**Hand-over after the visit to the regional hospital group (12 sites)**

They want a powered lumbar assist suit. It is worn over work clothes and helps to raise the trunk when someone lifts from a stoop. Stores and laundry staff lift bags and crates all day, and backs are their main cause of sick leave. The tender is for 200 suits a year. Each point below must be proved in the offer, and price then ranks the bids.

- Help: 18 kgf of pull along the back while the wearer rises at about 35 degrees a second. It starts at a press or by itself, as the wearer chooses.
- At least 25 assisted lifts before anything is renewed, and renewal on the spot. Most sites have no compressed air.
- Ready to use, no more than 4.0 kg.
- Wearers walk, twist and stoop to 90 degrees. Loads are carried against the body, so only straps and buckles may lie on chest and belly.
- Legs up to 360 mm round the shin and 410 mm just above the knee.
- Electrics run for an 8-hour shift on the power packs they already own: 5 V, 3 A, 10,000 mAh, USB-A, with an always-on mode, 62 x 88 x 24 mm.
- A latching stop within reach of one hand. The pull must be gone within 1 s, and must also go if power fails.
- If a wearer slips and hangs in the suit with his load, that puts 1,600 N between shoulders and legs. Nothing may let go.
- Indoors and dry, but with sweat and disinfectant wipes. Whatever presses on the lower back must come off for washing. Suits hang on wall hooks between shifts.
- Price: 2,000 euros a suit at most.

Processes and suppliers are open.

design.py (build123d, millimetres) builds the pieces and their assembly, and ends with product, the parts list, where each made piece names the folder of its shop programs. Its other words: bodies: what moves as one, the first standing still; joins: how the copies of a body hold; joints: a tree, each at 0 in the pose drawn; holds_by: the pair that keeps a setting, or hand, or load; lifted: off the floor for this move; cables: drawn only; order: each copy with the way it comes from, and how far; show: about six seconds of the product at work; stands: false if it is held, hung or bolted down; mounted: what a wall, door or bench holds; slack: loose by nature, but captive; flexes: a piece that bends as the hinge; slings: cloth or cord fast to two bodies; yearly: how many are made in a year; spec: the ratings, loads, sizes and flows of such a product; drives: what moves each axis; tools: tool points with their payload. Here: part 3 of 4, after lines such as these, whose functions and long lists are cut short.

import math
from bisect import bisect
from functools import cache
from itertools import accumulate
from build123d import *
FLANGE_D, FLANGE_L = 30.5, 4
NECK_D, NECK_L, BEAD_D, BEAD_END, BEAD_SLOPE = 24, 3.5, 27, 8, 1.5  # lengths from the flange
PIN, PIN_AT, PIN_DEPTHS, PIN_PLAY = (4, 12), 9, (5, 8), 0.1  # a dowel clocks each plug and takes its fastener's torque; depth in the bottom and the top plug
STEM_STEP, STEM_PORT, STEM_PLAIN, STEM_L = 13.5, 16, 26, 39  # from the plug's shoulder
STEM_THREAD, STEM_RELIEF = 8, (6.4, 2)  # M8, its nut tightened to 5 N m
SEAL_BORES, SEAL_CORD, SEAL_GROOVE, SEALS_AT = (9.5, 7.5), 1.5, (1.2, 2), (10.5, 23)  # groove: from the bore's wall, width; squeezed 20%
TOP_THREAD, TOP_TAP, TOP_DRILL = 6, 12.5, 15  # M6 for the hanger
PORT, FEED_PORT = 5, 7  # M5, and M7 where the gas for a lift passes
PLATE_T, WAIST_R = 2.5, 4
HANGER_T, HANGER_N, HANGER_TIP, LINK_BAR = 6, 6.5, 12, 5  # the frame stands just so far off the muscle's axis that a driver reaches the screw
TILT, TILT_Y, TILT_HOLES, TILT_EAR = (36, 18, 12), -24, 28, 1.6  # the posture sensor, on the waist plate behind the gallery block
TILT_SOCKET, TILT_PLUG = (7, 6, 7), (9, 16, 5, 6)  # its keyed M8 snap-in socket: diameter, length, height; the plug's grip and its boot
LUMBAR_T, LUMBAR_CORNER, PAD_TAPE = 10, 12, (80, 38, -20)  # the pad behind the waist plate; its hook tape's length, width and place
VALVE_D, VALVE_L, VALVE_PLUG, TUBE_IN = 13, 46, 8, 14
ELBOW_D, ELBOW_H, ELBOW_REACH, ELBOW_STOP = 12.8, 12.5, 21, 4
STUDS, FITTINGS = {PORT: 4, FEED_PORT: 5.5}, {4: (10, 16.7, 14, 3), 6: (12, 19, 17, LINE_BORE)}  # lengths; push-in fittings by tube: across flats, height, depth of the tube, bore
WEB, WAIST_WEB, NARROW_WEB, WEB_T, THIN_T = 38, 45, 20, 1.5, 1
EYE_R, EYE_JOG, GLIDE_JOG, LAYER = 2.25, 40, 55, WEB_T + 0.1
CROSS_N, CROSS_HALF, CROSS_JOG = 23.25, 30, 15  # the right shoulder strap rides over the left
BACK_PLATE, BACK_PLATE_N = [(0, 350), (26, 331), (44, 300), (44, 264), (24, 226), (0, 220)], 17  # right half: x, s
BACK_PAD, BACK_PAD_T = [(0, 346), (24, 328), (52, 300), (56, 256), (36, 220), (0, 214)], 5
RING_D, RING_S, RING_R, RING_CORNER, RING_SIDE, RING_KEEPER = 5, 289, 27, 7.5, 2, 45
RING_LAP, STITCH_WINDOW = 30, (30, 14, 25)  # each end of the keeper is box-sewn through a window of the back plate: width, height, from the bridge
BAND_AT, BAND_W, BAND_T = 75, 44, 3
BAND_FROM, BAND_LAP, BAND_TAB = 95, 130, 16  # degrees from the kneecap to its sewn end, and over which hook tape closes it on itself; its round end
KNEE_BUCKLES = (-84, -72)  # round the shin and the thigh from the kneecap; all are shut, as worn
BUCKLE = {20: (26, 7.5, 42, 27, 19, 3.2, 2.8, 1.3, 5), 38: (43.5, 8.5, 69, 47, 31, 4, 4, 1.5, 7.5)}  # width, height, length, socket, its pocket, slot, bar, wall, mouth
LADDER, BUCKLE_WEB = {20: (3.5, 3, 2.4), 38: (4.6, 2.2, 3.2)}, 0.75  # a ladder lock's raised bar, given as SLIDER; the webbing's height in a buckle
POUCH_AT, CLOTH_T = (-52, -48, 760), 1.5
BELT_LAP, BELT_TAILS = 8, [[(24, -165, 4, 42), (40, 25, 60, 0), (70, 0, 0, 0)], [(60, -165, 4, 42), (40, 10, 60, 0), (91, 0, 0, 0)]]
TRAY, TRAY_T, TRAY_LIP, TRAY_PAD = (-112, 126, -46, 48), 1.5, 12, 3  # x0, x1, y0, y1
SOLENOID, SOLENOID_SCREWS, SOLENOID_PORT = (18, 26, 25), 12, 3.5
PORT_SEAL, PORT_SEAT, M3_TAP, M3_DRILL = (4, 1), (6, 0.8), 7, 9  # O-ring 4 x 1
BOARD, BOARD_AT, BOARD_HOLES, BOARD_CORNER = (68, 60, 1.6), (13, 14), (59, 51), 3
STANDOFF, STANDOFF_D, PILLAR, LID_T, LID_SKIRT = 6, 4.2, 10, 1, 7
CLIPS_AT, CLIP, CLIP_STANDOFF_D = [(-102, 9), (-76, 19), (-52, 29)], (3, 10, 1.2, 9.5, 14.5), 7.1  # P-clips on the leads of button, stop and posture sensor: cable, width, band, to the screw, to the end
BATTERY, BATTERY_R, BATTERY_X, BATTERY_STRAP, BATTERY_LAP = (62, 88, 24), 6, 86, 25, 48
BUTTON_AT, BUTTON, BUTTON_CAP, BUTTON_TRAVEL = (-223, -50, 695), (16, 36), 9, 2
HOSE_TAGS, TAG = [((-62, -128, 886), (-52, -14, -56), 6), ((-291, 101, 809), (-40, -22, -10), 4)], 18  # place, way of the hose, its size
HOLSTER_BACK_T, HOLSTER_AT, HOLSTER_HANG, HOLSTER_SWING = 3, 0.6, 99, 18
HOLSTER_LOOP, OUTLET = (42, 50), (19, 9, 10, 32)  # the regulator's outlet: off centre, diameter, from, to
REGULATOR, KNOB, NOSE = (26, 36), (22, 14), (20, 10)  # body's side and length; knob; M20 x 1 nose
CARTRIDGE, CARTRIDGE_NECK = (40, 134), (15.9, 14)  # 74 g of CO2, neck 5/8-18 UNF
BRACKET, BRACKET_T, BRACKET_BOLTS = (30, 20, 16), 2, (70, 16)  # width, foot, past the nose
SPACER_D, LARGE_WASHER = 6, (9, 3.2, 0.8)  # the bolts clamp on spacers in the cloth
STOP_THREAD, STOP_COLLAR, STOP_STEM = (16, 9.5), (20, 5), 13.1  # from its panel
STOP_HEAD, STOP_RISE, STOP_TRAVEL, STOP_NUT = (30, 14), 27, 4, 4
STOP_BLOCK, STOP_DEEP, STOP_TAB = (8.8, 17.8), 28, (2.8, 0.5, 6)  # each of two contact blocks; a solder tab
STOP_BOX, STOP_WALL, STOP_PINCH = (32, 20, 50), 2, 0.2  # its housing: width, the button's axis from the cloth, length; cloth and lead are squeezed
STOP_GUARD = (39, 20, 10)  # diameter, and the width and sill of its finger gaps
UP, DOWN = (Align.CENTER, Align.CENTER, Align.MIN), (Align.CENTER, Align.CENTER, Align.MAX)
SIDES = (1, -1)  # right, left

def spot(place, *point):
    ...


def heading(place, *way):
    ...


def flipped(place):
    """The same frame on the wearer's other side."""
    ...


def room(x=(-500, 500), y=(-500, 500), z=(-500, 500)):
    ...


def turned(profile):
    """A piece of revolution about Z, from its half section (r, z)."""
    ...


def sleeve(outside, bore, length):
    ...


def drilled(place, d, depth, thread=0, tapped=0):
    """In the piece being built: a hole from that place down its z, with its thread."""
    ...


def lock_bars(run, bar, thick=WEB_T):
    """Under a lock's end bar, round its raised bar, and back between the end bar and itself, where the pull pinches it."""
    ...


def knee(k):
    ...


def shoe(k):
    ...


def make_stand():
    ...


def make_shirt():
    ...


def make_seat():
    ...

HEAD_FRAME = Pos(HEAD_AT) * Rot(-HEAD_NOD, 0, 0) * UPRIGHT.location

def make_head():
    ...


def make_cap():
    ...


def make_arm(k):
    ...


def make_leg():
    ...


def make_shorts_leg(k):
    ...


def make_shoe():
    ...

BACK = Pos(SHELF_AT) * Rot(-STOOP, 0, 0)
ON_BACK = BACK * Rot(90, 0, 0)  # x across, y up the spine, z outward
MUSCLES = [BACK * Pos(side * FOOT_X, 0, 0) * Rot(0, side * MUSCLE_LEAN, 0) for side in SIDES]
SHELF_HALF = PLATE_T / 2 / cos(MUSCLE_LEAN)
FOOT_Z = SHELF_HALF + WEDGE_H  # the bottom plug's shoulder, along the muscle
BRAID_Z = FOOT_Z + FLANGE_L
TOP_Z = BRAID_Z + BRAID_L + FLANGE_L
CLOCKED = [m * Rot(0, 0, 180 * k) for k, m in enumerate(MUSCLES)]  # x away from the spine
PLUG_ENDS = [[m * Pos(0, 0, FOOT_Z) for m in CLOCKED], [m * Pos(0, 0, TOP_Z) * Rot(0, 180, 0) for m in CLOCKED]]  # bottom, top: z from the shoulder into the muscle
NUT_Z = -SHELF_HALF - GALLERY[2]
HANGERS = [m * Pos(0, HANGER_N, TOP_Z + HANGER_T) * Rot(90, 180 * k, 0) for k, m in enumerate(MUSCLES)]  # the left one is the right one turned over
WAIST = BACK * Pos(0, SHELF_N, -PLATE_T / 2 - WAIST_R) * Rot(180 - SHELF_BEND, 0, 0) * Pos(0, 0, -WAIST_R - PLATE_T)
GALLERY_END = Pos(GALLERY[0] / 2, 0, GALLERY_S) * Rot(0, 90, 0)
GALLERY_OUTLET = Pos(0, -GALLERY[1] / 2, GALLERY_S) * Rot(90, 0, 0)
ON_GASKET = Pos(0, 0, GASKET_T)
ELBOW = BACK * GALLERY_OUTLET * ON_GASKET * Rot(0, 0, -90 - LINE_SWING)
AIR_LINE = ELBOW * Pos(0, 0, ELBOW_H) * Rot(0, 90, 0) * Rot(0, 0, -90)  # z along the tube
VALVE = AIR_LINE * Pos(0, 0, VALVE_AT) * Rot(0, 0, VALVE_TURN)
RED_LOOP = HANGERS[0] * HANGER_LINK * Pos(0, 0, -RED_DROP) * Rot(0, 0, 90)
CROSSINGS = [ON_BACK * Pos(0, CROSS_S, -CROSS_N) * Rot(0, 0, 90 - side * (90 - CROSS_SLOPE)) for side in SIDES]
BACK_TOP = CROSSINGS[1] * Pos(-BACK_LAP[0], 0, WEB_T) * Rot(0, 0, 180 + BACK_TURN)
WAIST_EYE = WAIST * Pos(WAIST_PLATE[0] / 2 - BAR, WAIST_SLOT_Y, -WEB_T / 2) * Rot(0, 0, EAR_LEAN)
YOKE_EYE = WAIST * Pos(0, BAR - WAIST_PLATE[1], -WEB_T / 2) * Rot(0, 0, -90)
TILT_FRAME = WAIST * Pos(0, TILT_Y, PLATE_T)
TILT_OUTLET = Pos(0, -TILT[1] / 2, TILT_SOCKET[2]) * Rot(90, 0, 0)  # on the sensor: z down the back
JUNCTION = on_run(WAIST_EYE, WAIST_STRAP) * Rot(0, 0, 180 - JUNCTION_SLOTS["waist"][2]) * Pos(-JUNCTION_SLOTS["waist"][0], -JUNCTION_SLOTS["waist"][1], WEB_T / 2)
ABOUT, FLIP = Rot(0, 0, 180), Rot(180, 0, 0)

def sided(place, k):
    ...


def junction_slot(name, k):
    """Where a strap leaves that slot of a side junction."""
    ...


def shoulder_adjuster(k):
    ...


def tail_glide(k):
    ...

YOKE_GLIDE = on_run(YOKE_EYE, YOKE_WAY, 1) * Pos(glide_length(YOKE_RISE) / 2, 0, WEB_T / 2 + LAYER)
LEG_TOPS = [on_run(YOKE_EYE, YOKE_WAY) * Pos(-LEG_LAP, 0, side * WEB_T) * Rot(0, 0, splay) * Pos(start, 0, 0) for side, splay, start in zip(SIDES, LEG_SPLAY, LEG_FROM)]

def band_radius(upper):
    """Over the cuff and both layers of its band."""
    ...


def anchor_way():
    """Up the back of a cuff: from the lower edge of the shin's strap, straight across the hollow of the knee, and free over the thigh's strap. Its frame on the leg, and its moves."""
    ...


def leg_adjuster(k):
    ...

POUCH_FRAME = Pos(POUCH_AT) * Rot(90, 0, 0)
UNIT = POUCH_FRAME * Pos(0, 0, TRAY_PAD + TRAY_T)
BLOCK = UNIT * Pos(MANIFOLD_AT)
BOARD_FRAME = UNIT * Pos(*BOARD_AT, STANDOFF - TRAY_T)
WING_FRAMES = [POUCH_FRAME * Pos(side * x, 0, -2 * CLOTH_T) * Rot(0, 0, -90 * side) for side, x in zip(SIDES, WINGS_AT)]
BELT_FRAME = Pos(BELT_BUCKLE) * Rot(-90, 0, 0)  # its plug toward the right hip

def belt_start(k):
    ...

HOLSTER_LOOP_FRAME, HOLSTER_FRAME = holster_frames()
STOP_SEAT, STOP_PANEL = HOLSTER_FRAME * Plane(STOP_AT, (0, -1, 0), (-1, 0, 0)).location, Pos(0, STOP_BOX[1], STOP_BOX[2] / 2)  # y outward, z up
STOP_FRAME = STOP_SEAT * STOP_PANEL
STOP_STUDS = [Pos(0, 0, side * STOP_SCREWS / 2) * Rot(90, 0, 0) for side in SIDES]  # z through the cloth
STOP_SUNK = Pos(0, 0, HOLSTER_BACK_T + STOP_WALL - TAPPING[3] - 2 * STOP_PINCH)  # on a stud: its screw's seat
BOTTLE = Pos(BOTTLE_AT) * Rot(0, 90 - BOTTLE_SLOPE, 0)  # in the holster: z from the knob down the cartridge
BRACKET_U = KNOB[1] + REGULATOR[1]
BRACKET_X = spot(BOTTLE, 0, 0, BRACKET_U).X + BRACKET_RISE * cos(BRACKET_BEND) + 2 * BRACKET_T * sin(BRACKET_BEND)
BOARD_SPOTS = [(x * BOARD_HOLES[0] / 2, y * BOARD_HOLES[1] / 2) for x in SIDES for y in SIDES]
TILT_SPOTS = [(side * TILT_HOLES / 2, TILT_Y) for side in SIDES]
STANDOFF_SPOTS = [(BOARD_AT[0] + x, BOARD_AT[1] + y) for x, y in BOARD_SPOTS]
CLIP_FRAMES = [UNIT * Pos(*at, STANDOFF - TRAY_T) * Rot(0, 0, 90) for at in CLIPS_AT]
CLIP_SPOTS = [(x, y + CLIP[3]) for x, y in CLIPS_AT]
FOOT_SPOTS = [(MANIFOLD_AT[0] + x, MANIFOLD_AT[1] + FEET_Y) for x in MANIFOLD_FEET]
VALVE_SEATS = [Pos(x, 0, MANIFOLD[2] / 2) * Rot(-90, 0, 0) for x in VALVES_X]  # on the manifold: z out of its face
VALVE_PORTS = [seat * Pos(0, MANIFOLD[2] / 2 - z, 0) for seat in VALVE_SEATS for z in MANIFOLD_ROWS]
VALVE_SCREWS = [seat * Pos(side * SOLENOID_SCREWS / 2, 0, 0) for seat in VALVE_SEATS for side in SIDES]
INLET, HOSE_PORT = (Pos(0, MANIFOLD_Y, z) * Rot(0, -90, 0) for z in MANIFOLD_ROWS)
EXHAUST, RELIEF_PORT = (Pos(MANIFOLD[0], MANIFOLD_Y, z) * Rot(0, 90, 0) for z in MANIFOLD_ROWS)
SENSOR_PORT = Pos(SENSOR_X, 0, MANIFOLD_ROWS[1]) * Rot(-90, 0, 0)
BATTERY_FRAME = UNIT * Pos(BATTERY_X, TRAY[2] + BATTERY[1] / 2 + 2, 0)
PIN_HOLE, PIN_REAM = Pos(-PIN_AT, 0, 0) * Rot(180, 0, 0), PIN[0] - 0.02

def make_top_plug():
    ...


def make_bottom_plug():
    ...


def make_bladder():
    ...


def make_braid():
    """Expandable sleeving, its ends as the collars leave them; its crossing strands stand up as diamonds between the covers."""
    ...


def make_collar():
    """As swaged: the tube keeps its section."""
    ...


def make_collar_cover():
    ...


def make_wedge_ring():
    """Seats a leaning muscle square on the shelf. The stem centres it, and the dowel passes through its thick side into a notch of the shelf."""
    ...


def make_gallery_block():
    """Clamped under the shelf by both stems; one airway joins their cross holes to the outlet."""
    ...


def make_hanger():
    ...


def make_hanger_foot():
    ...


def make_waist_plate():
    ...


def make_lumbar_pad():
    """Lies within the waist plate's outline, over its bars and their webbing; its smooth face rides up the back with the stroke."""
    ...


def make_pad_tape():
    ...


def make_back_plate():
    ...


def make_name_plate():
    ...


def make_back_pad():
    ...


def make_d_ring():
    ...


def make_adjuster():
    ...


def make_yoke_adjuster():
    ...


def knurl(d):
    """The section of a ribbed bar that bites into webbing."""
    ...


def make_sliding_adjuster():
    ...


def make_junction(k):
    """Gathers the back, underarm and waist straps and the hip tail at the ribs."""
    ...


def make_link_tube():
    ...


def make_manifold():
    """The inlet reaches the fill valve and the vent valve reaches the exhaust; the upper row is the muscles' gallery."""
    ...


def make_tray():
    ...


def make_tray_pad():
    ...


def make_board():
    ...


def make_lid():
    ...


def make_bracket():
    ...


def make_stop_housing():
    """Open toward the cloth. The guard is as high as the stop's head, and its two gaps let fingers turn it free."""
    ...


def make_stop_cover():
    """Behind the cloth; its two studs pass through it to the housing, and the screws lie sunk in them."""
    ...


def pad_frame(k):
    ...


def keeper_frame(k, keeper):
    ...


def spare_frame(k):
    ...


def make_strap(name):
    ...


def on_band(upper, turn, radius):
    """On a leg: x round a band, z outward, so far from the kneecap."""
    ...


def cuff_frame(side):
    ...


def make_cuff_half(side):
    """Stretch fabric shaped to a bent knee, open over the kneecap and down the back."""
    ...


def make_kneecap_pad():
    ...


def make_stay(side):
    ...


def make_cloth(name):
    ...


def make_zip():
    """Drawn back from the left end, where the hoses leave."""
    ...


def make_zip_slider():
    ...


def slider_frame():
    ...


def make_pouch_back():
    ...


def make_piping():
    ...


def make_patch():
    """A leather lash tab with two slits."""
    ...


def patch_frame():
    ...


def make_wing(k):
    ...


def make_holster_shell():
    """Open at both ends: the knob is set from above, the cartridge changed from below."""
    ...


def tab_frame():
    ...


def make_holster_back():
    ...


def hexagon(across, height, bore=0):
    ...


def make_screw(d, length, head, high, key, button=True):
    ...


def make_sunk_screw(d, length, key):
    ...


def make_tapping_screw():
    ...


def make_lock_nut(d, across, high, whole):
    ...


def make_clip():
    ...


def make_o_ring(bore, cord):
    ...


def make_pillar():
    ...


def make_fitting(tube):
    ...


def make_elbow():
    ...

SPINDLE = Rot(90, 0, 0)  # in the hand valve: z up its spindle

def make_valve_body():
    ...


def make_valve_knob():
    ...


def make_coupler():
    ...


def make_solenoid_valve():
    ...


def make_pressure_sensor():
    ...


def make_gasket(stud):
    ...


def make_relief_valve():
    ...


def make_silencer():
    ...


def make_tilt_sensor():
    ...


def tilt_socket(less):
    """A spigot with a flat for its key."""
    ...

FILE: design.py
def make_tilt_plug():
    """Pushed on beside the coupler; it pulls off at 20 N, should the pouch be taken off with it in."""
    d, long, boot, tail = TILT_PLUG
    with BuildPart() as plug:
        add(turned([(0, 0), (d / 2, 0), (d / 2, long), (boot / 2, long + tail), (0, long + tail)]))
        add(tilt_socket(0.04), mode=Mode.SUBTRACT)
    return plug.part


USB_SHELL, USB_GRIP = (12, 4.5, 12), (16, 8, 12)  # USB type A
USB_PORT = Pos(0, BATTERY[1] / 2, BATTERY[2] / 2) * Rot(-90, 0, 0)


def make_battery():
    with BuildPart() as battery:
        Box(*BATTERY, align=UP)
        fillet(battery.edges().filter_by(Axis.Y), BATTERY_R)
        with Locations(USB_PORT):
            Box(USB_SHELL[0], USB_SHELL[1] - 0.04, USB_SHELL[2], align=DOWN, mode=Mode.SUBTRACT)
    return battery.part


def make_usb_plug():
    with BuildPart() as plug:
        Box(*USB_GRIP, align=UP)
        fillet(plug.edges().filter_by(Axis.Z), 2)
        Box(*USB_SHELL, align=DOWN)
    return plug.part


def make_button_case():
    r, long = BUTTON[0] / 2, BUTTON[1]
    return turned([(0, 8), (BUTTON_CAP / 2 + 0.05, 8), (BUTTON_CAP / 2 + 0.05, 0), (r, 0), (r, long - 10), (2.5, long), (0, long)])


def make_stop_body():
    with BuildPart() as stop:
        Cylinder(STOP_COLLAR[0] / 2, STOP_COLLAR[1], align=UP)
        fillet(stop.edges().group_by(Axis.Z)[-1], 1.2)
        Cylinder(STOP_THREAD[0] / 2, STOP_THREAD[1], align=DOWN)
        drilled(Pos(0, 0, STOP_COLLAR[1]), STOP_STEM + 0.3, STOP_TRAVEL + 1)
    return stop.part


def make_stop_head():
    d, high = STOP_HEAD
    with BuildPart() as head:
        with Locations((0, 0, STOP_RISE)):
            Cylinder(d / 2, high, align=DOWN)
        fillet(head.edges().group_by(Axis.Z)[-1], high / 2)
        fillet(head.edges().group_by(Axis.Z)[0], 1.5)
        with Locations((0, 0, STOP_COLLAR[1] - 0.8)):
            Cylinder(STOP_STEM / 2, high, align=UP)
    return head.part


def make_stop_nut():
    with BuildPart() as nut:
        with BuildSketch(Plane.XY.offset(-STOP_WALL)):
            Circle(STOP_COLLAR[0] / 2)
            Circle(STOP_THREAD[0] / 2, mode=Mode.SUBTRACT)
            with PolarLocations(STOP_COLLAR[0] / 2, 12):
                Circle(1, mode=Mode.SUBTRACT)
        extrude(amount=-STOP_NUT)
    return nut.part


STOP_TABS = [(x * STOP_BLOCK[0] / 2, y * (STOP_BLOCK[1] / 2 - 0.8 * STOP_TAB[0]), -STOP_DEEP) for x in SIDES for y in SIDES]


def make_stop_contacts():
    (wide, long), top = STOP_BLOCK, -STOP_THREAD[1]
    with BuildPart() as contacts:
        with Locations((0, 0, top)):
            Box(STOP_COLLAR[0], STOP_COLLAR[0], 6, align=DOWN)
            fillet(contacts.edges().filter_by(Axis.Z), 2)
            with GridLocations(wide, 0, 2, 1):
                Box(wide - 0.3, long, STOP_DEEP + top, align=DOWN)
        with Locations(*STOP_TABS):
            Box(*STOP_TAB, align=DOWN)
    return contacts.part


def make_button_cap():
    return turned([(0, -7), (BUTTON_CAP / 2 - 1, -7), (BUTTON_CAP / 2, -6), (BUTTON_CAP / 2, 6), (0, 6)])


def make_hose_tag(hose):
    with BuildPart() as tag:
        with BuildSketch():
            Circle(hose / 2 + 0.5)
            Rectangle(hose / 2 + TAG, 1, align=(Align.MIN, Align.CENTER))
            Circle(hose / 2, mode=Mode.SUBTRACT)
        extrude(amount=TAG / 2, both=True)
    return tag.part


def make_pin():
    r, long = PIN[0] / 2, PIN[1]
    return turned([(0, 0), (0.8 * r, 0), (r, 0.2 * r), (r, long - 0.2 * r), (0.8 * r, long), (0, long)])


def make_regulator():
    """Pierces the cartridge; its nose goes through the bracket."""
    side, long = REGULATOR
    off, d, start, end = OUTLET
    with BuildPart() as regulator:
        Box(side, side, long, align=UP)
        chamfer(regulator.edges().filter_by(Axis.Z), 3)
        with Locations((0, 0, long)):
            Cylinder(NOSE[0] / 2, NOSE[1], align=UP)
        with Locations((0, off, start)):
            Cylinder(d / 2, end - start, align=UP)
            Box(d, off, 8, align=(Align.CENTER, Align.MAX, Align.MIN))
        drilled(Pos(0, off, end), 4, 12)
        drilled(Pos(0, 0, long + NOSE[1]), CARTRIDGE_NECK[0], NOSE[1])
        drilled(Rot(180, 0, 0), 6, 9)
    return regulator.part


def make_regulator_knob():
    with BuildPart() as knob:
        with BuildSketch():
            Circle(KNOB[0] / 2)
            with PolarLocations(KNOB[0] / 2 + 1, 10):
                Circle(2.2, mode=Mode.SUBTRACT)
        extrude(amount=KNOB[1] - 0.2)
        Cylinder(3, KNOB[1] + 8, align=UP)
    return knob.part


def make_cartridge():
    r, long, (neck, short) = CARTRIDGE[0] / 2, CARTRIDGE[1], CARTRIDGE_NECK
    with BuildPart() as cartridge:
        with BuildSketch(Plane.XZ):
            with BuildLine():
                Polyline((0, long), (0, 0), (neck / 2, 0), (neck / 2, short))
                TangentArc((r, short + r + 2), (neck / 2, short), tangent=(0, -1))
                Line((r, short + r + 2), (r, long - r))
                CenterArc((0, long - r), r, 0, 90)
            make_face()
        revolve(axis=Axis.Z)
    return cartridge.part


def ladder_lock(strap, end):
    """In the buckle half being built, at that end: a toothed end bar, and behind it the raised bar that the webbing goes round."""
    bar, (across, up, d), thick, way = BUCKLE[strap][6], LADDER[strap], WEB_T if strap == WEB else THIN_T, math.copysign(1, end)
    x, z = abs(end) - bar + thick, BUCKLE_WEB + lock_bars(0, LADDER[strap], thick)[0][1]  # the centre of the end bar's round edge
    add(room((way * (x - across - d / 2 - thick - 1), 2 * end), (-strap / 2 - 0.5, strap / 2 + 0.5)), mode=Mode.SUBTRACT)
    with BuildSketch(Plane.XZ, mode=Mode.PRIVATE) as bars:
        with Locations((way * (abs(end) - bar / 2), z + 0.1)):
            RectangleRounded(bar, 2 * thick + 0.2, thick)
            with Locations((0, -thick)):
                RegularPolygon(0.4, 4)
        with Locations((way * (x - across), z + up)):
            add(knurl(d + 0.2))
    add(extrude(bars.sketch, amount=strap / 2 + 1, both=True, mode=Mode.PRIVATE))


def make_buckle_socket(strap):
    """The belt's has a ladder lock of its own."""
    wide, high, _, long, deep, slot, bar, wall, mouth = BUCKLE[strap]
    full = long - 2 * bar if strap == WEB else 0.7 * deep
    with BuildPart() as socket:
        with BuildSketch():
            with Locations((-long / 2, 0)):
                RectangleRounded(long, wide, 0.1 * wide)
            with Locations(*[(-mouth - 0.45 * (deep - mouth), side * wide * 0.62) for side in SIDES]):  # bays where fingers reach the prongs
                Ellipse(0.42 * (deep - mouth), 0.27 * wide, mode=Mode.SUBTRACT)
        extrude(amount=high)
        with BuildSketch(Plane.XZ):
            Polygon((0, 0), (0, high), (-full, high), (-long, 0.72 * high), (-long, 0.28 * high), (-deep * 0.7, 0), align=None)
        extrude(amount=wide, both=True, mode=Mode.INTERSECT)
        with Locations((-deep / 2, 0, high / 2)):
            Box(deep, 0.84 * wide, high - 2 * wall, mode=Mode.SUBTRACT)
        with Locations((-mouth - 0.43 * (deep - mouth), 0, high / 2)):
            Box(0.86 * (deep - mouth), wide + 1, high - 2 * wall, mode=Mode.SUBTRACT)
        if strap == WEB:
            ladder_lock(strap, -long)
        else:
            with Locations((bar + slot / 2 - long, 0)):
                Box(slot, strap + 1, 3 * high, mode=Mode.SUBTRACT)
    return socket.part


def make_buckle_plug(strap):
    wide, high, whole, long, deep, _, bar, wall, mouth = BUCKLE[strap]
    tip, base, arm, thick = deep - 1, whole - long, 0.42 * wide - 0.2, 0.09 * wide
    with BuildPart() as plug:
        with BuildSketch(Plane.XY.offset(wall + 0.2)):
            for side in SIDES:  # prongs, each with a shoulder behind the socket's mouth
                with BuildLine():
                    Polyline((1, side * (arm - thick)), (1, side * arm), (-mouth - 0.2, side * arm), (-mouth - 0.2, side * wide / 2))
                    Spline((-mouth - 0.2, side * wide / 2), (-0.5 * (mouth + tip), side * 0.47 * wide), (-tip, side * 0.24 * wide))
                    Polyline((-tip, side * 0.24 * wide), (-tip, side * 0.17 * wide), (-0.5 * (mouth + tip), side * (arm - thick)), (1, side * (arm - thick)))
                make_face()
            with Locations((1 - tip * 0.42, 0)):
                Rectangle(tip * 0.84, 0.12 * wide)
        extrude(amount=high - 2 * wall - 0.4)
        with BuildSketch(Plane.XZ):
            Polygon((0.1, 0), (0.1, high), (base - 1.5 * bar, high), (base, 0.7 * high), (base, 0.3 * high), (0.2 * base, 0), align=None)
        extrude(amount=wide / 2, both=True)
        fillet(plug.edges().group_by(Axis.X)[-1].filter_by(Axis.Z), 0.1 * wide)
        ladder_lock(strap, base)
    return plug.part


HANDS = ("right", "left")
KNEES_AT = [knee(k) for k in (0, 1)]
KNEE_BUCKLE = [on_band(upper, KNEE_BUCKLES[upper], band_radius(upper) + THIN_T / 2 - BUCKLE_WEB) for upper in (0, 1)]
BANDS_AT = [on_band(upper, BAND_FROM, band_radius(upper) - 1.5 * BAND_T) * ABOUT * Pos(-1, 0, 0) for upper in (0, 1)]
GLIDES = [tail_glide(0), tail_glide(1)]
FEET_AT = [m * Pos(0, 0, TOP_Z + HANGER_T / 2) * Rot(0, 180 * k, 0) for k, m in enumerate(MUSCLES)]
BUTTON_FRAME = Plane(BUTTON_AT, z_dir=(0.4, -0.3, 0.9)).location
TAG_FRAMES = [Plane(at, Vector(way).cross(Vector(0, side, 0)), way).location for (at, way, _), side in zip(HOSE_TAGS, SIDES[::-1])]
BOTTLE_FRAME = HOLSTER_FRAME * BOTTLE
BOLT_FRAMES = [HOLSTER_FRAME * Pos(BRACKET_BOLTS[0], side * BRACKET_BOLTS[1] / 2, 0) for side in SIDES]

if __name__ == "__main__":
    leg, shoe_piece, braid, collar, cover, adjuster = make_leg(), make_shoe(), make_braid(), make_collar(), make_collar_cover(), make_adjuster()
    small_screw, small_nut, bottom_plug, sliding_adjuster = make_screw(3, 6, 5.7, 1.65, 2), make_lock_nut(3, 5.5, 2.4, 4), make_bottom_plug(), make_sliding_adjuster()
    assembly = Compound(children=[
        make_stand(),  # Stand-1
        make_shirt(),  # Mannequin trunk-1
        make_seat(),  # Mannequin seat-1
        make_head(),  # Mannequin head-1
        HEAD_FRAME * make_cap(),  # Mannequin cap-1
        make_arm(0),  # Mannequin right arm-1
        make_arm(1),  # Mannequin left arm-1
        make_shorts_leg(0),  # Mannequin right thigh-1
        make_shorts_leg(1),  # Mannequin left thigh-1
        *[place * leg for place in KNEES_AT],  # Mannequin leg
        *[shoe(k) * shoe_piece for k in (0, 1)],  # Mannequin shoe
        *[m * Pos(0, 0, BRAID_Z + BEAD_END) * make_bladder() for m in MUSCLES],  # Bladder
        *[m * Pos(0, 0, BRAID_Z) * braid for m in MUSCLES],  # Braid
        *[end * make_top_plug() for end in PLUG_ENDS[1]],  # Top plug
        *[end * bottom_plug for end in PLUG_ENDS[0]],  # Bottom plug
        *[end * Pos(0, 0, FLANGE_L) * collar for ends in PLUG_ENDS for end in ends],  # Collar
        *[end * Pos(0, 0, 1) * cover for ends in PLUG_ENDS for end in ends],  # Collar cover
        *[end * PIN_HOLE * Pos(0, 0, -depth) * make_pin() for ends, depth in zip(PLUG_ENDS, PIN_DEPTHS) for end in ends],  # Plug pin
        *[m * Pos(0, 0, FOOT_Z - SEALS_AT[0]) * make_o_ring(SEAL_BORES[0], SEAL_CORD) for m in MUSCLES],  # Upper seal
        *[m * Pos(0, 0, FOOT_Z - SEALS_AT[1]) * make_o_ring(SEAL_BORES[1], SEAL_CORD) for m in MUSCLES],  # Lower seal
        *[m * Pos(0, 0, SHELF_HALF) * make_wedge_ring() for m in CLOCKED],  # Wedge ring
        *[m * Pos(0, 0, NUT_Z) * FLIP * sleeve(16, 8.4, 1.6) for m in MUSCLES],  # Stem washer
        *[m * Pos(0, 0, NUT_Z - 1.6) * FLIP * make_lock_nut(STEM_THREAD, 13, 6.8, 9.2) for m in MUSCLES],  # Stem nut
        *[m * Pos(0, 0, TOP_Z + HANGER_T) * make_screw(TOP_THREAD, 16, 10.5, 3.3, 4) for m in MUSCLES],  # Hanger screw
        *[place * make_hanger_foot() for place in FEET_AT],  # Hanger foot
        HANGERS[0] * make_hanger(),  # Right hanger-1
        HANGERS[1] * make_hanger(),  # Left hanger-1
        WAIST * make_waist_plate(),  # Waist plate-1
        TILT_FRAME * make_tilt_sensor(),  # Tilt sensor-1
        TILT_FRAME * TILT_OUTLET * make_tilt_plug(),  # Tilt plug-1
        WAIST * Pos(0, PAD_TAPE[2], 0) * make_pad_tape(),  # Pad tape-1
        WAIST * Pos(0, 0, -WEB_T - LUMBAR_T) * make_lumbar_pad(),  # Lumbar pad-1
        *[WAIST * Pos(at) * FLIP * make_sunk_screw(3, 10, 2) for at in TILT_SPOTS],  # Sensor screw
        *[WAIST * Pos(*at, PLATE_T + TILT_EAR) * small_nut for at in TILT_SPOTS],  # Sensor nut
        BACK * make_gallery_block(),  # Gallery block-1
        BACK * GALLERY_END * make_screw(PORT, 5, 0, 0, 2.5),  # Gallery plug-1
        BACK * GALLERY_OUTLET * make_gasket(FEED_PORT),  # Elbow gasket-1
        ELBOW * make_elbow(),  # Elbow-1
        AIR_LINE * Pos(0, 0, ELBOW_STOP) * make_link_tube(),  # Link tube-1
        VALVE * make_valve_body(),  # Hand valve-1
        VALVE * SPINDLE * make_valve_knob(),  # Hand valve knob-1
        VALVE * Pos(0, 0, VALVE_L / 2) * make_coupler(),  # Coupler-1
        ON_BACK * Pos(0, 0, -BACK_PLATE_N - PLATE_T) * make_back_plate(),  # Back plate-1
        ON_BACK * Pos(0, 0, -BACK_PLATE_N) * make_name_plate(),  # Name plate-1
        ON_BACK * Pos(0, 0, -CROSS_N - WEB_T / 2 - BACK_PAD_T) * make_back_pad(),  # Back pad-1
        ON_BACK * Pos(0, RING_S, RING_D / 2 - BACK_PLATE_N) * Rot(90, 0, 0) * make_d_ring(),  # D-ring-1
        ON_BACK * Pos(0, RING_S - (RING_D + WEB_T) / 2 - EYE_R - RING_LAP, -BACK_PLATE_N - PLATE_T - WEB_T / 2) * Rot(0, 0, 90) * make_strap("ring_keeper"),  # Ring keeper-1
        *[sided(RED_LOOP, k) * make_strap("red_loop") for k in (0, 1)],  # Red loop
        CROSSINGS[0] * Pos(0, 0, WEB_T) * make_strap("right_shoulder_strap"),  # Right shoulder strap-1
        CROSSINGS[1] * make_strap("left_shoulder_strap"),  # Left shoulder strap-1
        pad_frame(0) * make_strap("right_shoulder_pad"),  # Right shoulder pad-1
        pad_frame(1) * make_strap("left_shoulder_pad"),  # Left shoulder pad-1
        *[keeper_frame(k, 0) * make_strap("wide_keeper") for k in (0, 1)],  # Wide keeper
        *[keeper_frame(k, keeper) * make_strap("narrow_keeper") for keeper in (1, 2) for k in (0, 1)],  # Narrow keeper
        *[shoulder_adjuster(k) * sliding_adjuster for k in (0, 1)],  # Shoulder adjuster
        *[place * adjuster for place in GLIDES],  # Adjuster
        YOKE_GLIDE * make_yoke_adjuster(),  # Yoke adjuster-1
        BACK_TOP * make_strap("right_back_strap"),  # Right back strap-1
        flipped(BACK_TOP) * make_strap("left_back_strap"),  # Left back strap-1
        JUNCTION * make_junction(0),  # Right junction-1
        flipped(JUNCTION) * make_junction(1),  # Left junction-1
        junction_slot("arm", 0) * make_strap("right_underarm_strap"),  # Right underarm strap-1
        junction_slot("arm", 1) * make_strap("left_underarm_strap"),  # Left underarm strap-1
        junction_slot("tail", 0) * make_strap("right_hip_tail"),  # Right hip tail-1
        junction_slot("tail", 1) * make_strap("left_hip_tail"),  # Left hip tail-1
        *[sided(WAIST_EYE, k) * make_strap("waist_strap") for k in (0, 1)],  # Waist strap
        YOKE_EYE * make_strap("yoke_strap"),  # Yoke strap-1
        LEG_TOPS[0] * make_strap("right_leg_strap"),  # Right leg strap-1
        LEG_TOPS[1] * make_strap("left_leg_strap"),  # Left leg strap-1
        *[spare_frame(k) * make_strap("tail_keeper") for k in (0, 1)],  # Tail keeper
        *[leg_adjuster(k) * sliding_adjuster for k in (0, 1)],  # Leg adjuster
        *[place * anchor_way()[0] * make_strap("anchor_strap") for place in KNEES_AT],  # Anchor strap
        *[place * cuff_frame(1) * make_cuff_half(1) for place in KNEES_AT],  # Cuff left half
        *[place * cuff_frame(-1) * make_cuff_half(-1) for place in KNEES_AT],  # Cuff right half
        *[place * make_kneecap_pad() for place in KNEES_AT],  # Kneecap pad
        *[place * make_stay(1) for place in KNEES_AT],  # Left stay
        *[place * make_stay(-1) for place in KNEES_AT],  # Right stay
        *[place * BANDS_AT[0] * make_strap("shin_band") for place in KNEES_AT],  # Shin band
        *[place * BANDS_AT[1] * make_strap("thigh_band") for place in KNEES_AT],  # Thigh band
        *[place * on_band(0, KNEE_BUCKLES[0] + 180, band_radius(0) + THIN_T / 2) * make_strap("shin_strap") for place in KNEES_AT],  # Shin strap
        *[place * on_band(1, KNEE_BUCKLES[1] + 180, band_radius(1) + THIN_T / 2) * make_strap("thigh_strap") for place in KNEES_AT],  # Thigh strap
        *[place * at * make_buckle_socket(NARROW_WEB) for place in KNEES_AT for at in KNEE_BUCKLE],  # Knee buckle socket
        *[place * at * make_buckle_plug(NARROW_WEB) for place in KNEES_AT for at in KNEE_BUCKLE],  # Knee buckle plug
        POUCH_FRAME * Pos(0, 0, -CLOTH_T) * make_pouch_back(),  # Pouch back-1
        POUCH_FRAME * make_cloth("pouch_gusset"),  # Pouch gusset-1
        POUCH_FRAME * make_cloth("pouch_front"),  # Pouch front-1
        POUCH_FRAME * make_cloth("pouch_base"),  # Pouch base-1
        POUCH_FRAME * make_cloth("pouch_pocket"),  # Pouch pocket-1
        POUCH_FRAME * make_cloth("right_side_strap"),  # Right side strap-1
        POUCH_FRAME * make_cloth("left_side_strap"),  # Left side strap-1
        POUCH_FRAME * make_cloth("pocket_flap"),  # Pocket flap-1
        POUCH_FRAME * make_cloth("end_strap"),  # End strap-1
        POUCH_FRAME * make_piping(),  # Piping-1
        POUCH_FRAME * make_zip(),  # Zip-1
        slider_frame() * make_zip_slider(),  # Zip slider-1
        patch_frame() * make_patch(),  # Patch-1
        WING_FRAMES[0] * make_wing(0),  # Right wing-1
        WING_FRAMES[1] * make_wing(1),  # Left wing-1
        belt_start(0) * Pos(-BELT_LAP / 2, 0, WEB_T) * Rot(0, 0, 20) * make_strap("hang_loop"),  # Hang loop-1
        belt_start(0) * make_strap("right_belt"),  # Right belt-1
        belt_start(1) * make_strap("left_belt"),  # Left belt-1
        BELT_FRAME * make_buckle_socket(WEB),  # Belt buckle socket-1
        BELT_FRAME * make_buckle_plug(WEB),  # Belt buckle plug-1
        POUCH_FRAME * make_tray_pad(),  # Tray pad-1
        UNIT * Pos(0, 0, -TRAY_T) * make_tray(),  # Tray-1
        *[UNIT * Pos(x, y, -TRAY_T) * sleeve(STANDOFF_D, 3, STANDOFF) for x, y in STANDOFF_SPOTS],  # Standoff
        BLOCK * make_manifold(),  # Manifold-1
        *[UNIT * Pos(x, y, -TRAY_T) * FLIP * small_screw for x, y in FOOT_SPOTS],  # Manifold screw
        *[BLOCK * place * Pos(0, 0, PORT_SEAL[1] / 2 - PORT_SEAT[1]) * make_o_ring(*PORT_SEAL) for place in VALVE_PORTS],  # Port seal
        BLOCK * VALVE_SEATS[0] * make_solenoid_valve(),  # Fill valve-1
        BLOCK * VALVE_SEATS[1] * ABOUT * make_solenoid_valve(),  # Vent valve-1
        *[BLOCK * place * Pos(0, 0, SOLENOID[2]) * make_screw(3, 30, 5.5, 3, 2.5, False) for place in VALVE_SCREWS],  # Valve screw
        *[BLOCK * place * make_gasket(FEED_PORT) for place in (INLET, HOSE_PORT)],  # Feed gasket
        *[BLOCK * place * make_gasket(PORT) for place in (EXHAUST, RELIEF_PORT, SENSOR_PORT)],  # Gasket
        BLOCK * INLET * ON_GASKET * make_fitting(4),  # Inlet fitting-1
        BLOCK * HOSE_PORT * ON_GASKET * make_fitting(6),  # Hose fitting-1
        BLOCK * EXHAUST * ON_GASKET * make_silencer(),  # Silencer-1
        BLOCK * RELIEF_PORT * ON_GASKET * make_relief_valve(),  # Relief valve-1
        BLOCK * SENSOR_PORT * ON_GASKET * make_pressure_sensor(),  # Pressure sensor-1
        BOARD_FRAME * make_board(),  # Control board-1
        *[BOARD_FRAME * Pos(x, y, BOARD[2]) * make_pillar() for x, y in BOARD_SPOTS],  # Pillar
        BOARD_FRAME * Pos(0, 0, BOARD[2] + PILLAR) * make_lid(),  # Board lid-1
        *[BOARD_FRAME * Pos(x, y, BOARD[2] + PILLAR + LID_T) * small_screw for x, y in BOARD_SPOTS],  # Lid screw
        *[UNIT * Pos(*at, -TRAY_T) * sleeve(CLIP_STANDOFF_D, 4, STANDOFF) for at in CLIP_SPOTS],  # Clip standoff
        *[place * make_clip() for place in CLIP_FRAMES],  # Lead clip
        *[place * Pos(CLIP[3], 0, 2 * CLIP[2]) * sleeve(9, 4.3, 0.8) for place in CLIP_FRAMES],  # Clip washer
        *[place * Pos(CLIP[3], 0, 2 * CLIP[2] + 0.8) * make_screw(4, 8, 7.6, 2.2, 2.5) for place in CLIP_FRAMES],  # Clip screw
        BATTERY_FRAME * make_battery(),  # Battery-1
        BATTERY_FRAME * Pos(0, 0, -TRAY_T - WEB_T / 2) * make_strap("battery_strap"),  # Battery strap-1
        BATTERY_FRAME * USB_PORT * make_usb_plug(),  # USB plug-1
        BUTTON_FRAME * make_button_case(),  # Button case-1
        BUTTON_FRAME * make_button_cap(),  # Button cap-1
        STOP_SEAT * make_stop_housing(),  # Stop housing-1
        STOP_SEAT * make_stop_cover(),  # Stop cover-1
        *[STOP_SEAT * stud * STOP_SUNK * make_tapping_screw() for stud in STOP_STUDS],  # Stop screw
        STOP_FRAME * make_stop_body(),  # Stop button-1
        STOP_FRAME * make_stop_head(),  # Stop cap-1
        STOP_FRAME * make_stop_nut(),  # Stop nut-1
        STOP_FRAME * make_stop_contacts(),  # Stop contacts-1
        TAG_FRAMES[0] * make_hose_tag(HOSE_TAGS[0][2]),  # Hose tag-1
        TAG_FRAMES[1] * make_hose_tag(HOSE_TAGS[1][2]),  # Tube tag-1
        HOLSTER_LOOP_FRAME * make_strap("holster_loop"),  # Holster loop-1
        HOLSTER_FRAME * make_holster_back(),  # Holster back-1
        HOLSTER_FRAME * make_holster_shell(),  # Holster shell-1
        tab_frame() * make_strap("pull_tab"),  # Pull tab-1
        HOLSTER_FRAME * Pos(BRACKET_X, 0, 0) * Rot(0, 0, 90) * make_bracket(),  # Bracket-1
        *[place * Pos(0, 0, -HOLSTER_BACK_T - LARGE_WASHER[2]) * FLIP * make_screw(3, 12, 5.7, 1.65, 2) for place in BOLT_FRAMES],  # Bracket screw
        *[place * Pos(0, 0, -HOLSTER_BACK_T) * FLIP * sleeve(*LARGE_WASHER) for place in BOLT_FRAMES],  # Bracket washer
        *[place * FLIP * sleeve(SPACER_D, 3.2, HOLSTER_BACK_T) for place in BOLT_FRAMES],  # Bracket spacer
        *[place * Pos(0, 0, BRACKET_T) * small_nut for place in BOLT_FRAMES],  # Bracket nut
        BOTTLE_FRAME * Pos(0, 0, KNOB[1]) * make_regulator(),  # Regulator-1
        BOTTLE_FRAME * make_regulator_knob(),  # Regulator knob-1
        BOTTLE_FRAME * Pos(0, 0, BRACKET_U + BRACKET_T) * hexagon(24, 4, NOSE[0]),  # Regulator nut-1

        BOTTLE_FRAME * Pos(0, 0, BRACKET_U) * make_cartridge(),  # Cartridge-1
    ])


def copies(name, *numbers):
    return [f"{name}-{n}" for n in numbers or (1,)]


def pair(name):
    return copies(name, 1, 2)


def both(name):
    return [f"Right {name}-1", f"Left {name}-1"]


def point(place, *at):
    return [round(v, 2) for v in spot(place, *at)]


def way(place, *along):
    return [round(v, 4) for v in heading(place, *along)]


def made(material, finish, *names, **more):
    return {name: {"folder": name.lower().replace(" ", "_").replace("-", "_"), "material": material, "finish": finish, **more} for name in names}


def handed_names(*names):
    return [f"{hand} {name}" for name in names for hand in ("Right", "Left")]


def bought(name, finish, material, grams, *threads, **more):
    return {"bought": name, "finish": finish, "material": material, "grams": grams, **({"threads": list(threads)} if threads else {}), **more}


def thread(male, d, pitch, start, end):
    return {"male": male, "d": d, "pitch": pitch, "from": list(start), "to": list(end)}


def prop(finish):
    return {"bought": "display mannequin, foam, dressed, on its stand", "finish": finish, "material": "foam", "prop": True}


M5_STUD, M7_STUD = (thread(True, stud, pitch, (0, 0, 0), (0, 0, -STUDS[stud])) for stud, pitch in ((PORT, 0.8), (FEED_PORT, 1)))
BLACK, TEAL, BLUE, TAN, BROWN, ORANGE = "#19191b fabric", "#17465f fabric", "#101c8c fabric", "#9a551f leather", "#2e2229 fabric", "#c8501e"
SKIN, SHORTS = "#e6dba6 paint", "#2b292b fabric"
PENDANT, STOP = "hand push button, 5 V 1 A, on a retractile two-core lead, 1.4 m drawn out", "emergency stop button 16 mm, 30 mm head, twist release, 1 NC"
ZIP, REGULATOR_UNIT = "zip no. 5, dark brown, with a brass slider", "piercing CO2 regulator with relief valve, 5/8-18 UNF, 0 to 3 bar, 100 L/min, 4 mm push-in outlet"
PIECES = {
    "Stand": {**prop("#a9abb0 paint"), "material": "mild steel S235"},
    "Mannequin trunk": prop("#948b89 fabric"), "Mannequin seat": prop(SHORTS), "Mannequin right thigh": prop(SHORTS), "Mannequin left thigh": prop(SHORTS),
    "Mannequin head": prop(SKIN), "Mannequin cap": prop("#d9d2cc fabric"), "Mannequin right arm": prop(SKIN), "Mannequin left arm": prop(SKIN), "Mannequin leg": prop(SKIN), "Mannequin shoe": prop("#cfc6b8 fabric"),
    **made("rubber NR", "#c9a25a rubber", "Bladder"),
    **made("rubber EPDM", "black rubber", "Collar cover"),
    **made("TPU", "black plastic", "Link tube"),
    **made("aluminium 6061-T6", "aluminium", "Manifold", "Gallery block"),
    **made("stainless steel 303", "stainless steel", "Top plug", "Bottom plug"),
    **made("stainless steel 304", "stainless steel", "Collar", set=True),
    **made("aluminium 5052-H32", "aluminium", "Tray", "Board lid"),
    **made("stainless steel 304", "stainless steel", "Hanger foot", "Name plate", "Wedge ring", "Bracket"),
    **made("stainless steel 304", "stainless steel", *handed_names("hanger"), folder="hanger"),
    **made("stainless steel 420", "stainless steel", "Waist plate"),
    **made("aluminium 5052-H32", "black paint", "Back plate"),
    **made("PA12", "black plastic", *handed_names("junction"), "Stop housing", "Stop cover"),
    **made("FR4", "green", "Control board"),
    **made("felt", "dark grey felt", "Tray pad"),
    **made("fabric", BLACK, *handed_names("shoulder strap", "back strap", "underarm strap", "hip tail", "leg strap"), "Waist strap", "Yoke strap", "Anchor strap", "Ring keeper", "Wide keeper", "Narrow keeper",
           "Tail keeper", "Back pad", "Lumbar pad", "Shin strap", "Thigh strap", "Battery strap", "Holster loop", "Holster back", "Holster shell"),
    **made("fabric", "#9b9a98 fabric", *handed_names("shoulder pad")),  # pads and cuffs are foam faced with cloth, straps polyester webbing
    **made("fabric", "#a3141f fabric", "Red loop"),
    **made("fabric", BLUE, "Cuff left half", "Cuff right half", "Kneecap pad", *handed_names("stay"), "Shin band", "Thigh band"),  # the bands' facing doesn't stretch
    **made("fabric", TEAL, "Pouch back", "Pouch gusset", "Pouch front", "Pouch pocket", "Pocket flap", *handed_names("wing")),
    **made("fabric", BROWN, *handed_names("side strap", "belt"), "End strap", "Hang loop"),
    **made("fabric", f"{ORANGE} fabric", "Pull tab"),
    **made("leather", TAN, "Pouch base", "Patch"),
    "Braid": bought("polyester braid 30 mm, 48 bundles, close-woven so that it locks at 35 degrees, 5 kN, 282 long", "#222224 fabric", "fabric", 14),
    "Zip": bought(ZIP, BROWN, "fabric", 9), "Zip slider": bought(ZIP, "brass", "brass C360", 5),
    "Pad tape": bought("self-adhesive hook tape 38 mm, black, 80 long", BLACK, "fabric", 1.5),
    "Piping": bought("cloth-covered piping cord 3 mm", TEAL, "fabric", 1),
    "Upper seal": {"bought": "ORING 9.5x1.5"}, "Lower seal": {"bought": "ORING 7.5x1.5"}, "Port seal": {"bought": "ORING 4x1"},
    "Stem washer": {"bought": "ISO7089 M8"}, "Stem nut": {"bought": "ISO7040 M8"}, "Hanger screw": {"bought": "ISO7380 M6x16"}, "Plug pin": {"bought": "ISO2338 4x12"}, "Gallery plug": {"bought": "ISO4026 M5x5"},
    "Standoff": {"bought": "STANDOFF M3x6"}, "Valve screw": {"bought": "ISO4762 M3x30"},
    **{name: {"bought": "ISO7380 M3x6"} for name in ("Manifold screw", "Lid screw")},
    "Sensor screw": {"bought": "ISO10642 M3x10"}, "Sensor nut": {"bought": "ISO10511 M3"}, "Stop screw": {"bought": "TAPPING 2.9x9.5"},
    "Bracket screw": {"bought": "ISO7380 M3x12"}, "Bracket nut": {"bought": "ISO10511 M3"},
    "Bracket washer": bought("large or penny washer ISO7093 M3, 9 x 0.8, zinc steel", "zinc steel", "mild steel S235", 0.35),
    "Bracket spacer": bought("aluminium round spacer M3 x 3, plain, outside 6", "aluminium", "aluminium 6061-T6", 0.16),
    "Clip standoff": {"bought": "STANDOFF M4x6"}, "Clip washer": {"bought": "ISO7089 M4"}, "Clip screw": {"bought": "ISO7380 M4x8"},
    "Lead clip": bought("nylon P-clip 3 mm, 10 wide, M4, black", "black plastic", "PA6", 0.5),
    "D-ring": bought("welded D-ring 50 mm, 5 mm wire, grey", "#6f6c6a paint", "mild steel S235", 24),
    "Pillar": bought("hexagon standoff M3 x 10, male 6", "brass", "brass C360", 2, thread(True, 3, 0.5, (0, 0, 0), (0, 0, -6)), thread(False, 3, 0.5, (0, 0, PILLAR), (0, 0, PILLAR - 6))),
    "Elbow": bought("push-in elbow M7, 6 mm tube, swivelling, 10 bar", "black plastic", "PBT-GF30", 8, M7_STUD),
    "Inlet fitting": bought("push-in fitting M7, 4 mm tube, 10 bar", "nickel", "brass C360", 7, M7_STUD),
    "Hose fitting": bought("push-in fitting M7, 6 mm tube, 10 bar", "nickel", "brass C360", 10, M7_STUD),
    "Hand valve": bought("3-way hand valve with vent, 6 mm push-in, 9 bar", "black plastic", "PBT-GF30", 14),
    "Hand valve knob": bought("3-way hand valve with vent, 6 mm push-in, 9 bar", "#1d74d8 plastic", "acetal (POM)", 4),
    "Coupler": bought("quick coupler, 6 mm stem to 6 mm tube, 10 bar", "black plastic", "acetal (POM)", 8),
    "Fill valve": bought("solenoid valve 2/2, normally closed, balanced poppet, 3 mm orifice, 5 V 2 W, 7 bar, manifold mount", "black plastic", "PBT-GF30", 42),
    "Vent valve": bought("solenoid valve 2/2, normally open, balanced poppet, 3 mm orifice, 5 V 2 W, 7 bar, manifold mount", "black plastic", "PBT-GF30", 42),
    "Silencer": bought("sintered silencer M5", "bronze", "sintered bronze", 3, M5_STUD),
    "Relief valve": bought("relief valve M5, set to 3.3 bar and sealed", "brass", "brass C360", 10, M5_STUD),
    "Pressure sensor": bought("pressure sensor M5, 0 to 6 bar, 5 V", "stainless steel", "stainless steel 304", 18, M5_STUD),
    "Gasket": bought("nylon sealing washer M5, 8 x 0.5", "white plastic", "PA6", 0.02),
    **{name: bought("nylon sealing washer M7, 10 x 0.5", "white plastic", "PA6", 0.02) for name in ("Feed gasket", "Elbow gasket")},
    "Tilt sensor": bought("tilt sensor module, 3-axis gyro and accelerometer, I2C, 5 V, with an M8 snap-in socket", "black plastic", "ABS", 7),
    "Tilt plug": bought("M8 snap-in plug, 4 pins, parts at 20 N, moulded on a 0.5 m lead", "black plastic", "PVC", 2),
    "Battery": bought("USB power bank 5 V 3 A, 10000 mAh, with protection, thermistor and always-on mode", "black plastic", "ABS", 190),
    "USB plug": bought("USB type A plug, moulded on its lead, 3 A", "black plastic", "PVC", 6),
    "Button case": bought(PENDANT, "black plastic", "ABS", 10),
    "Button cap": bought(PENDANT, "red plastic", "ABS", 1),
    "Stop button": bought(STOP, "black plastic", "PA6", 5, thread(True, STOP_THREAD[0], 1, (0, 0, -STOP_THREAD[1]), (0, 0, -0.5))),
    "Stop cap": bought(STOP, "red plastic", "PA6", 6),
    "Stop nut": bought(STOP, "grey plastic", "PA6", 1.5, thread(False, STOP_THREAD[0], 1, (0, 0, 0.1 - STOP_WALL - STOP_NUT), (0, 0, -STOP_WALL))),
    "Stop contacts": bought(STOP, "grey plastic", "PA6", 5),
    "Hose tag": bought("flag tag for 6 mm hose", "#1d74d8 plastic", "PVC", 0.5),
    "Tube tag": bought("flag tag for 4 mm tube", "#1d74d8 plastic", "PVC", 0.5),
    "Regulator": bought(REGULATOR_UNIT, "black paint", "aluminium 6061-T6", 95,
                        thread(True, NOSE[0], 1, (0, 0, REGULATOR[1]), (0, 0, REGULATOR[1] + NOSE[1])), thread(False, CARTRIDGE_NECK[0], 1.411, (0, 0, REGULATOR[1] + NOSE[1]), (0, 0, REGULATOR[1])),
                        thread(False, 6, 0.75, (0, 0, 0), (0, 0, 9))),
    "Regulator knob": bought(REGULATOR_UNIT, f"{ORANGE} plastic", "ABS", 8, thread(True, 6, 0.75, (0, 0, KNOB[1]), (0, 0, KNOB[1] + 8))),
    "Regulator nut": bought("panel nut M20 x 1", "nickel", "brass C360", 6, thread(False, NOSE[0], 1, (0, 0, 0), (0, 0, 4))),
    "Cartridge": bought("CO2 cartridge 74 g, 5/8-18 UNF", "zinc steel", "mild steel S235", 300, thread(True, CARTRIDGE_NECK[0], 1.411, (0, 0, CARTRIDGE_NECK[1]), (0, 0, 0))),
    "Adjuster": bought("tri-glide webbing clip 38 mm, hardened stainless", "stainless steel", "stainless steel 420", 13),
    "Yoke adjuster": bought("load-bearing tri-glide webbing clip 38 mm, 5 thick, forged and hardened stainless", "stainless steel", "stainless steel 420", 25),
    "Shoulder adjuster": bought("sliding-bar webbing adjuster 38 mm, knurled, 5 kN, hardened stainless", "stainless steel", "stainless steel 420", 24),
    "Leg adjuster": bought("sliding-bar webbing adjuster 38 mm, knurled, 5 kN, hardened stainless", "stainless steel", "stainless steel 420", 24),
    "Knee buckle socket": bought("side-release buckle 20 mm, acetal, black", "black plastic", "acetal (POM)", 2.1),
    "Knee buckle plug": bought("side-release buckle 20 mm, acetal, black", "black plastic", "acetal (POM)", 1.9),
    "Belt buckle socket": bought("side-release buckle 38 mm, dual adjust, acetal, black", "black plastic", "acetal (POM)", 6.4),
    "Belt buckle plug": bought("side-release buckle 38 mm, dual adjust, acetal, black", "black plastic", "acetal (POM)", 5.6),
}
PIECES["Top plug"]["threads"] = [thread(False, TOP_THREAD, 1, (0, 0, 0), (0, 0, TOP_TAP))]
PIECES["Bottom plug"]["threads"] = [thread(True, STEM_THREAD, 1.25, (0, 0, -STEM_PLAIN - STEM_RELIEF[1]), (0, 0, -STEM_L))]

CUFF = ["Cuff left half", "Cuff right half", "Kneecap pad", "Left stay", "Right stay", "Shin band", "Thigh band", "Shin strap", "Thigh strap", "Anchor strap", "Leg adjuster", "Tail keeper"]
LEGS = [[f"Mannequin {hand} thigh-1", both("leg strap")[k], *[f"{name}-{k + 1}" for name in ["Mannequin leg", "Mannequin shoe", *CUFF]], *[f"Knee buckle {part}-{2 * k + n}" for part in ("socket", "plug") for n in (1, 2)]] for k, hand in enumerate(HANDS)]
YOKE = [*pair("Bottom plug"), *pair("Collar"), *pair("Collar cover"), *pair("Plug pin"), *pair("Upper seal"), *pair("Lower seal"), *pair("Wedge ring"), *pair("Stem washer"), *pair("Stem nut"), "Waist plate-1", "Gallery block-1", "Gallery plug-1",
        "Elbow gasket-1", "Elbow-1", "Link tube-1", "Hand valve-1", "Coupler-1", *pair("Waist strap"), "Yoke strap-1", "Yoke adjuster-1", "Tilt sensor-1", *pair("Sensor screw"), *pair("Sensor nut"), "Tilt plug-1", "Pad tape-1", "Lumbar pad-1"]
COUNTS = {**dict.fromkeys(["Gasket", "Clip standoff", "Lead clip", "Clip washer", "Clip screw"], 3), **dict.fromkeys(["Collar", "Collar cover", "Plug pin", "Narrow keeper", "Standoff", "Port seal", "Valve screw", "Pillar", "Lid screw"], 4),
          **dict.fromkeys(["Bladder", "Braid", "Top plug", "Hanger screw", "Hanger foot", "Red loop", "Wide keeper", "Shoulder adjuster", "Adjuster", "Manifold screw", "Feed gasket", "Stop screw",
                           "Bracket screw", "Bracket washer", "Bracket spacer", "Bracket nut"], 2)}
STANDOFFS = [*copies("Standoff", 1, 2, 3, 4), *copies("Clip standoff", 1, 2, 3)]
BUTTONS = ["Button case-1", "Button cap-1"]
TRUNK = [copy for name in PIECES for copy in copies(name, *range(1, COUNTS.get(name, 1) + 1)) if copy not in ["Stand-1", "Hand valve knob-1", "Stop cap-1", *BUTTONS, *YOKE, *LEGS[0], *LEGS[1]]]


def joined(how, first, *others):
    return [[first, other, how] for other in others]


JOINS = [
    *joined("sew", "Left shoulder strap-1", "Right shoulder strap-1", "Back pad-1", "Right back strap-1"), *joined("sew", "Right shoulder strap-1", "Ring keeper-1", "Left back strap-1"),
    ["Name plate-1", "Back plate-1", "glue"], *joined("sew", "Yoke strap-1", *both("leg strap")),
    *joined("tie", "Yoke strap-1", "Waist plate-1", "Yoke adjuster-1"),  # no knots here or below: webbing goes round a bar, and is bar-tacked or locked by its adjuster
    *joined("press", "Link tube-1", "Elbow-1", "Hand valve-1"), ["Coupler-1", "Hand valve-1", "press"],  # pushed in, and held by the fittings' collets
    ["Gallery plug-1", "Gallery block-1", "glue"],  # screwed in with thread sealant
    *joined("sew", "Pouch back-1", "Pouch gusset-1", *both("wing"), "Tray pad-1", "Piping-1"), ["End strap-1", "Pouch gusset-1", "sew"], *joined("sew", "Pouch base-1", "Pouch gusset-1", "Pouch front-1"),
    *joined("sew", "Zip-1", "Pouch gusset-1", "Pouch front-1"),  # it opens, and the front folds down to show switch, battery and tray
    *joined("sew", "Pouch front-1", "Pouch pocket-1", "Pocket flap-1", *both("side strap")), ["Patch-1", "Pouch pocket-1", "sew"], ["Hang loop-1", "Right belt-1", "sew"],
    ["Tray-1", "Tray pad-1", "glue"],  # hook tape is stuck to the tray and grips the felt, so the unit lifts out
    ["Battery strap-1", "Tray-1", "glue"], ["Battery strap-1", "Battery-1", "tie"],  # a hook-and-loop strap, stuck under the tray, that opens for charging
    *joined("press", "Tray-1", *STANDOFFS),
    ["USB plug-1", "Battery-1", "press"], ["Tilt plug-1", "Tilt sensor-1", "press"],  # plugged in, and held by the sockets' springs
    *joined("glue", "Pad tape-1", "Waist plate-1", "Lumbar pad-1"),  # the tape is stuck to the plate and its hooks grip the pad, which comes off to be washed
    *joined("sew", "Holster back-1", "Holster shell-1", "Holster loop-1"), ["Pull tab-1", "Holster shell-1", "sew"], ["Holster loop-1", "Left belt-1", "sew"],
]
for k, hand in enumerate(("Right", "Left")):
    n = k + 1
    JOINS += [
        *joined("crimp", f"Bladder-{n}", f"Top plug-{n}", f"Bottom plug-{n}"), *joined("crimp", f"Braid-{n}", f"Collar-{n}", f"Collar-{n + 2}", f"Top plug-{n}", f"Bottom plug-{n}"),
        [f"Plug pin-{n}", f"Bottom plug-{n}", "press"], [f"Plug pin-{n + 2}", f"Top plug-{n}", "press"], [f"{hand} hanger-1", f"Hanger foot-{n}", "weld"],
        [f"Collar cover-{n}", f"Collar-{n}", "press"], [f"Collar cover-{n + 2}", f"Collar-{n + 2}", "press"],
        [f"Hanger screw-{n}", f"Top plug-{n}", "glue"],  # screwed in with removable threadlocker
        *joined("sew", f"{hand} shoulder strap-1", f"Red loop-{n}", f"{hand} shoulder pad-1"), *joined("sew", f"{hand} shoulder pad-1", f"Wide keeper-{n}", f"Narrow keeper-{n}", f"Narrow keeper-{n + 2}"),
        *[[f"{hand} {name}-1", "Mannequin trunk-1", "rests"] for name in ("shoulder pad", "belt")],  # the belt is buckled round the hips
        *joined("tie", f"Shoulder adjuster-{n}", f"{hand} shoulder strap-1", f"{hand} underarm strap-1"),
        [f"Adjuster-{n}", f"{hand} hip tail-1", "clamp"],  # only threaded on; the tail's end is tucked behind the pouch
        *joined("tie", f"{hand} junction-1", f"{hand} back strap-1", f"{hand} underarm strap-1", f"Waist strap-{n}"), [f"Waist strap-{n}", "Waist plate-1", "tie"],
        *joined("tie", f"Leg adjuster-{n}", f"{hand} leg strap-1", f"Anchor strap-{n}"), [f"Tail keeper-{n}", f"{hand} leg strap-1", "sew"],
        *joined("sew", f"Anchor strap-{n}", f"Shin strap-{n}", f"Shin band-{n}"), *[[f"{side} stay-{n}", f"Cuff {side.lower()} half-{n}", "sew"] for side in ("Left", "Right")],
        *joined("sew", f"Cuff left half-{n}", f"Cuff right half-{n}", f"Kneecap pad-{n}", f"Shin band-{n}", f"Thigh band-{n}"),
        [f"Cuff left half-{n}", f"Mannequin leg-{n}", "clamp"],  # wrapped round the knee, closed by its bands and drawn tight by its two straps
        [f"{hand} wing-1", f"{hand} belt-1", "sew"], [f"{hand} belt-1", f"Belt buckle {('plug', 'socket')[k]}-1", "tie"],
    ]
    for upper, limb_name in enumerate(("Shin", "Thigh")):
        JOINS += [[f"{limb_name} strap-{n}", f"{limb_name} band-{n}", "sew"], *joined("tie", f"{limb_name} strap-{n}", *[f"Knee buckle {part}-{2 * k + upper + 1}" for part in ("socket", "plug")])]


def put(names, place=None, along=(0, 0, 1), travel=60):
    return {"put": [names] if isinstance(names, str) else names, **({"from": way(place, *along), "travel": travel} if place else {})}


def laid_in(*names, how="threaded"):
    return [{"put": [name], "in_place": how} for name in names]


def group(name, *steps):
    return {"group": name, "steps": list(steps)}


BELOW = (0, 0, -1)
MUSCLE_STEPS = [group(
    f"muscle {n}", put(f"Bladder-{n}"), put(f"Bottom plug-{n}", m, BELOW), put(f"Top plug-{n}", m), put(f"Plug pin-{n}", m, BELOW), put(f"Plug pin-{n + 2}", m),
    put(f"Braid-{n}", m, travel=320), put(f"Collar-{n}", m, BELOW, 80), put(f"Collar-{n + 2}", m), put(f"Collar cover-{n}", m, BELOW, 80), put(f"Collar cover-{n + 2}", m), put(f"Wedge ring-{n}", m, BELOW),
    put(f"Upper seal-{n}", m, BELOW), put(f"Lower seal-{n}", m, BELOW)) for n, m in enumerate(MUSCLES, 1)]
HANGER_STEPS = [group(f"hanger {n}", put(f"Hanger foot-{n}"), put(both("hanger")[n - 1], m, travel=20)) for n, m in enumerate(MUSCLES, 1)]
UNIT_STEPS = group(
    "muscle unit", put("Waist plate-1"), put("Tilt sensor-1", WAIST), put(pair("Sensor screw"), WAIST, BELOW, 20), put(pair("Sensor nut"), WAIST, travel=10), put("Pad tape-1", WAIST, BELOW, 20), put("Lumbar pad-1", WAIST, BELOW, 20),
    put("@gallery", ON_BACK), *[step for n, m in enumerate(MUSCLES, 1) for step in (
        put(f"@muscle {n}", m), put(f"Stem washer-{n}", m, BELOW, 20), put(f"Stem nut-{n}", m, BELOW, 20), put(f"@hanger {n}", m), put(f"Hanger screw-{n}", m, travel=20))],
    put("Elbow gasket-1", ELBOW), put("Elbow-1", ELBOW), put("Link tube-1", AIR_LINE), put(["Hand valve-1", "Hand valve knob-1"], AIR_LINE), put("Coupler-1", AIR_LINE))
MANIFOLD_STEPS = group(
    "manifold", put("Manifold-1"), put(copies("Port seal", 1, 2, 3, 4), BLOCK, (0, 1, 0)), put(["Fill valve-1", "Vent valve-1"], BLOCK, (0, 1, 0)), put(copies("Valve screw", 1, 2, 3, 4), BLOCK, (0, 1, 0)),
    put(pair("Feed gasket"), BLOCK * INLET), put(pair("Gasket"), BLOCK * EXHAUST), put("Gasket-3", BLOCK * SENSOR_PORT),
    put("Pressure sensor-1", BLOCK * SENSOR_PORT), put(["Inlet fitting-1", "Hose fitting-1"], BLOCK * INLET), put(["Silencer-1", "Relief valve-1"], BLOCK * EXHAUST))
TRAY_STEPS = group(
    "control unit", put("Tray-1"), put(STANDOFFS, UNIT, BELOW), put("@manifold", UNIT), put(pair("Manifold screw"), UNIT, BELOW), put("Control board-1", UNIT),
    put(copies("Pillar", 1, 2, 3, 4), UNIT), put("Board lid-1", UNIT), put(copies("Lid screw", 1, 2, 3, 4), UNIT), put("Battery-1", UNIT), *laid_in("Battery strap-1"),
    put("USB plug-1", BATTERY_FRAME * USB_PORT), *[put(copies(name, 1, 2, 3), UNIT) for name in ("Lead clip", "Clip washer", "Clip screw")])
POUCH_STEPS = group(
    "pouch", put("Pouch back-1"), put(both("wing"), UNIT, BELOW, 120), put("Tray pad-1", UNIT), put("Pouch gusset-1", UNIT), put("Piping-1", UNIT, (0, 1, 0)), put("End strap-1", UNIT, (1, 0, 0)),
    put("@control unit", UNIT, travel=80), put("Pouch front-1", UNIT), put(["Zip-1", "Zip slider-1"], UNIT),
    put("Pouch base-1", UNIT, (0, -1, 0)), put(["Pouch pocket-1", "Pocket flap-1", *both("side strap")], UNIT), put("Patch-1", UNIT))
STOP_STEPS = group(
    "stop", put("Stop housing-1"), put(["Stop button-1", "Stop cap-1"], STOP_FRAME),
    {"put": ["Stop nut-1"], "path": [way(STOP_FRAME, 0, 0, -STOP_THREAD[1]), way(STOP_FRAME, 0, -STOP_GUARD[0], 0)]}, put("Stop contacts-1", STOP_FRAME, (0, -1, 0)))
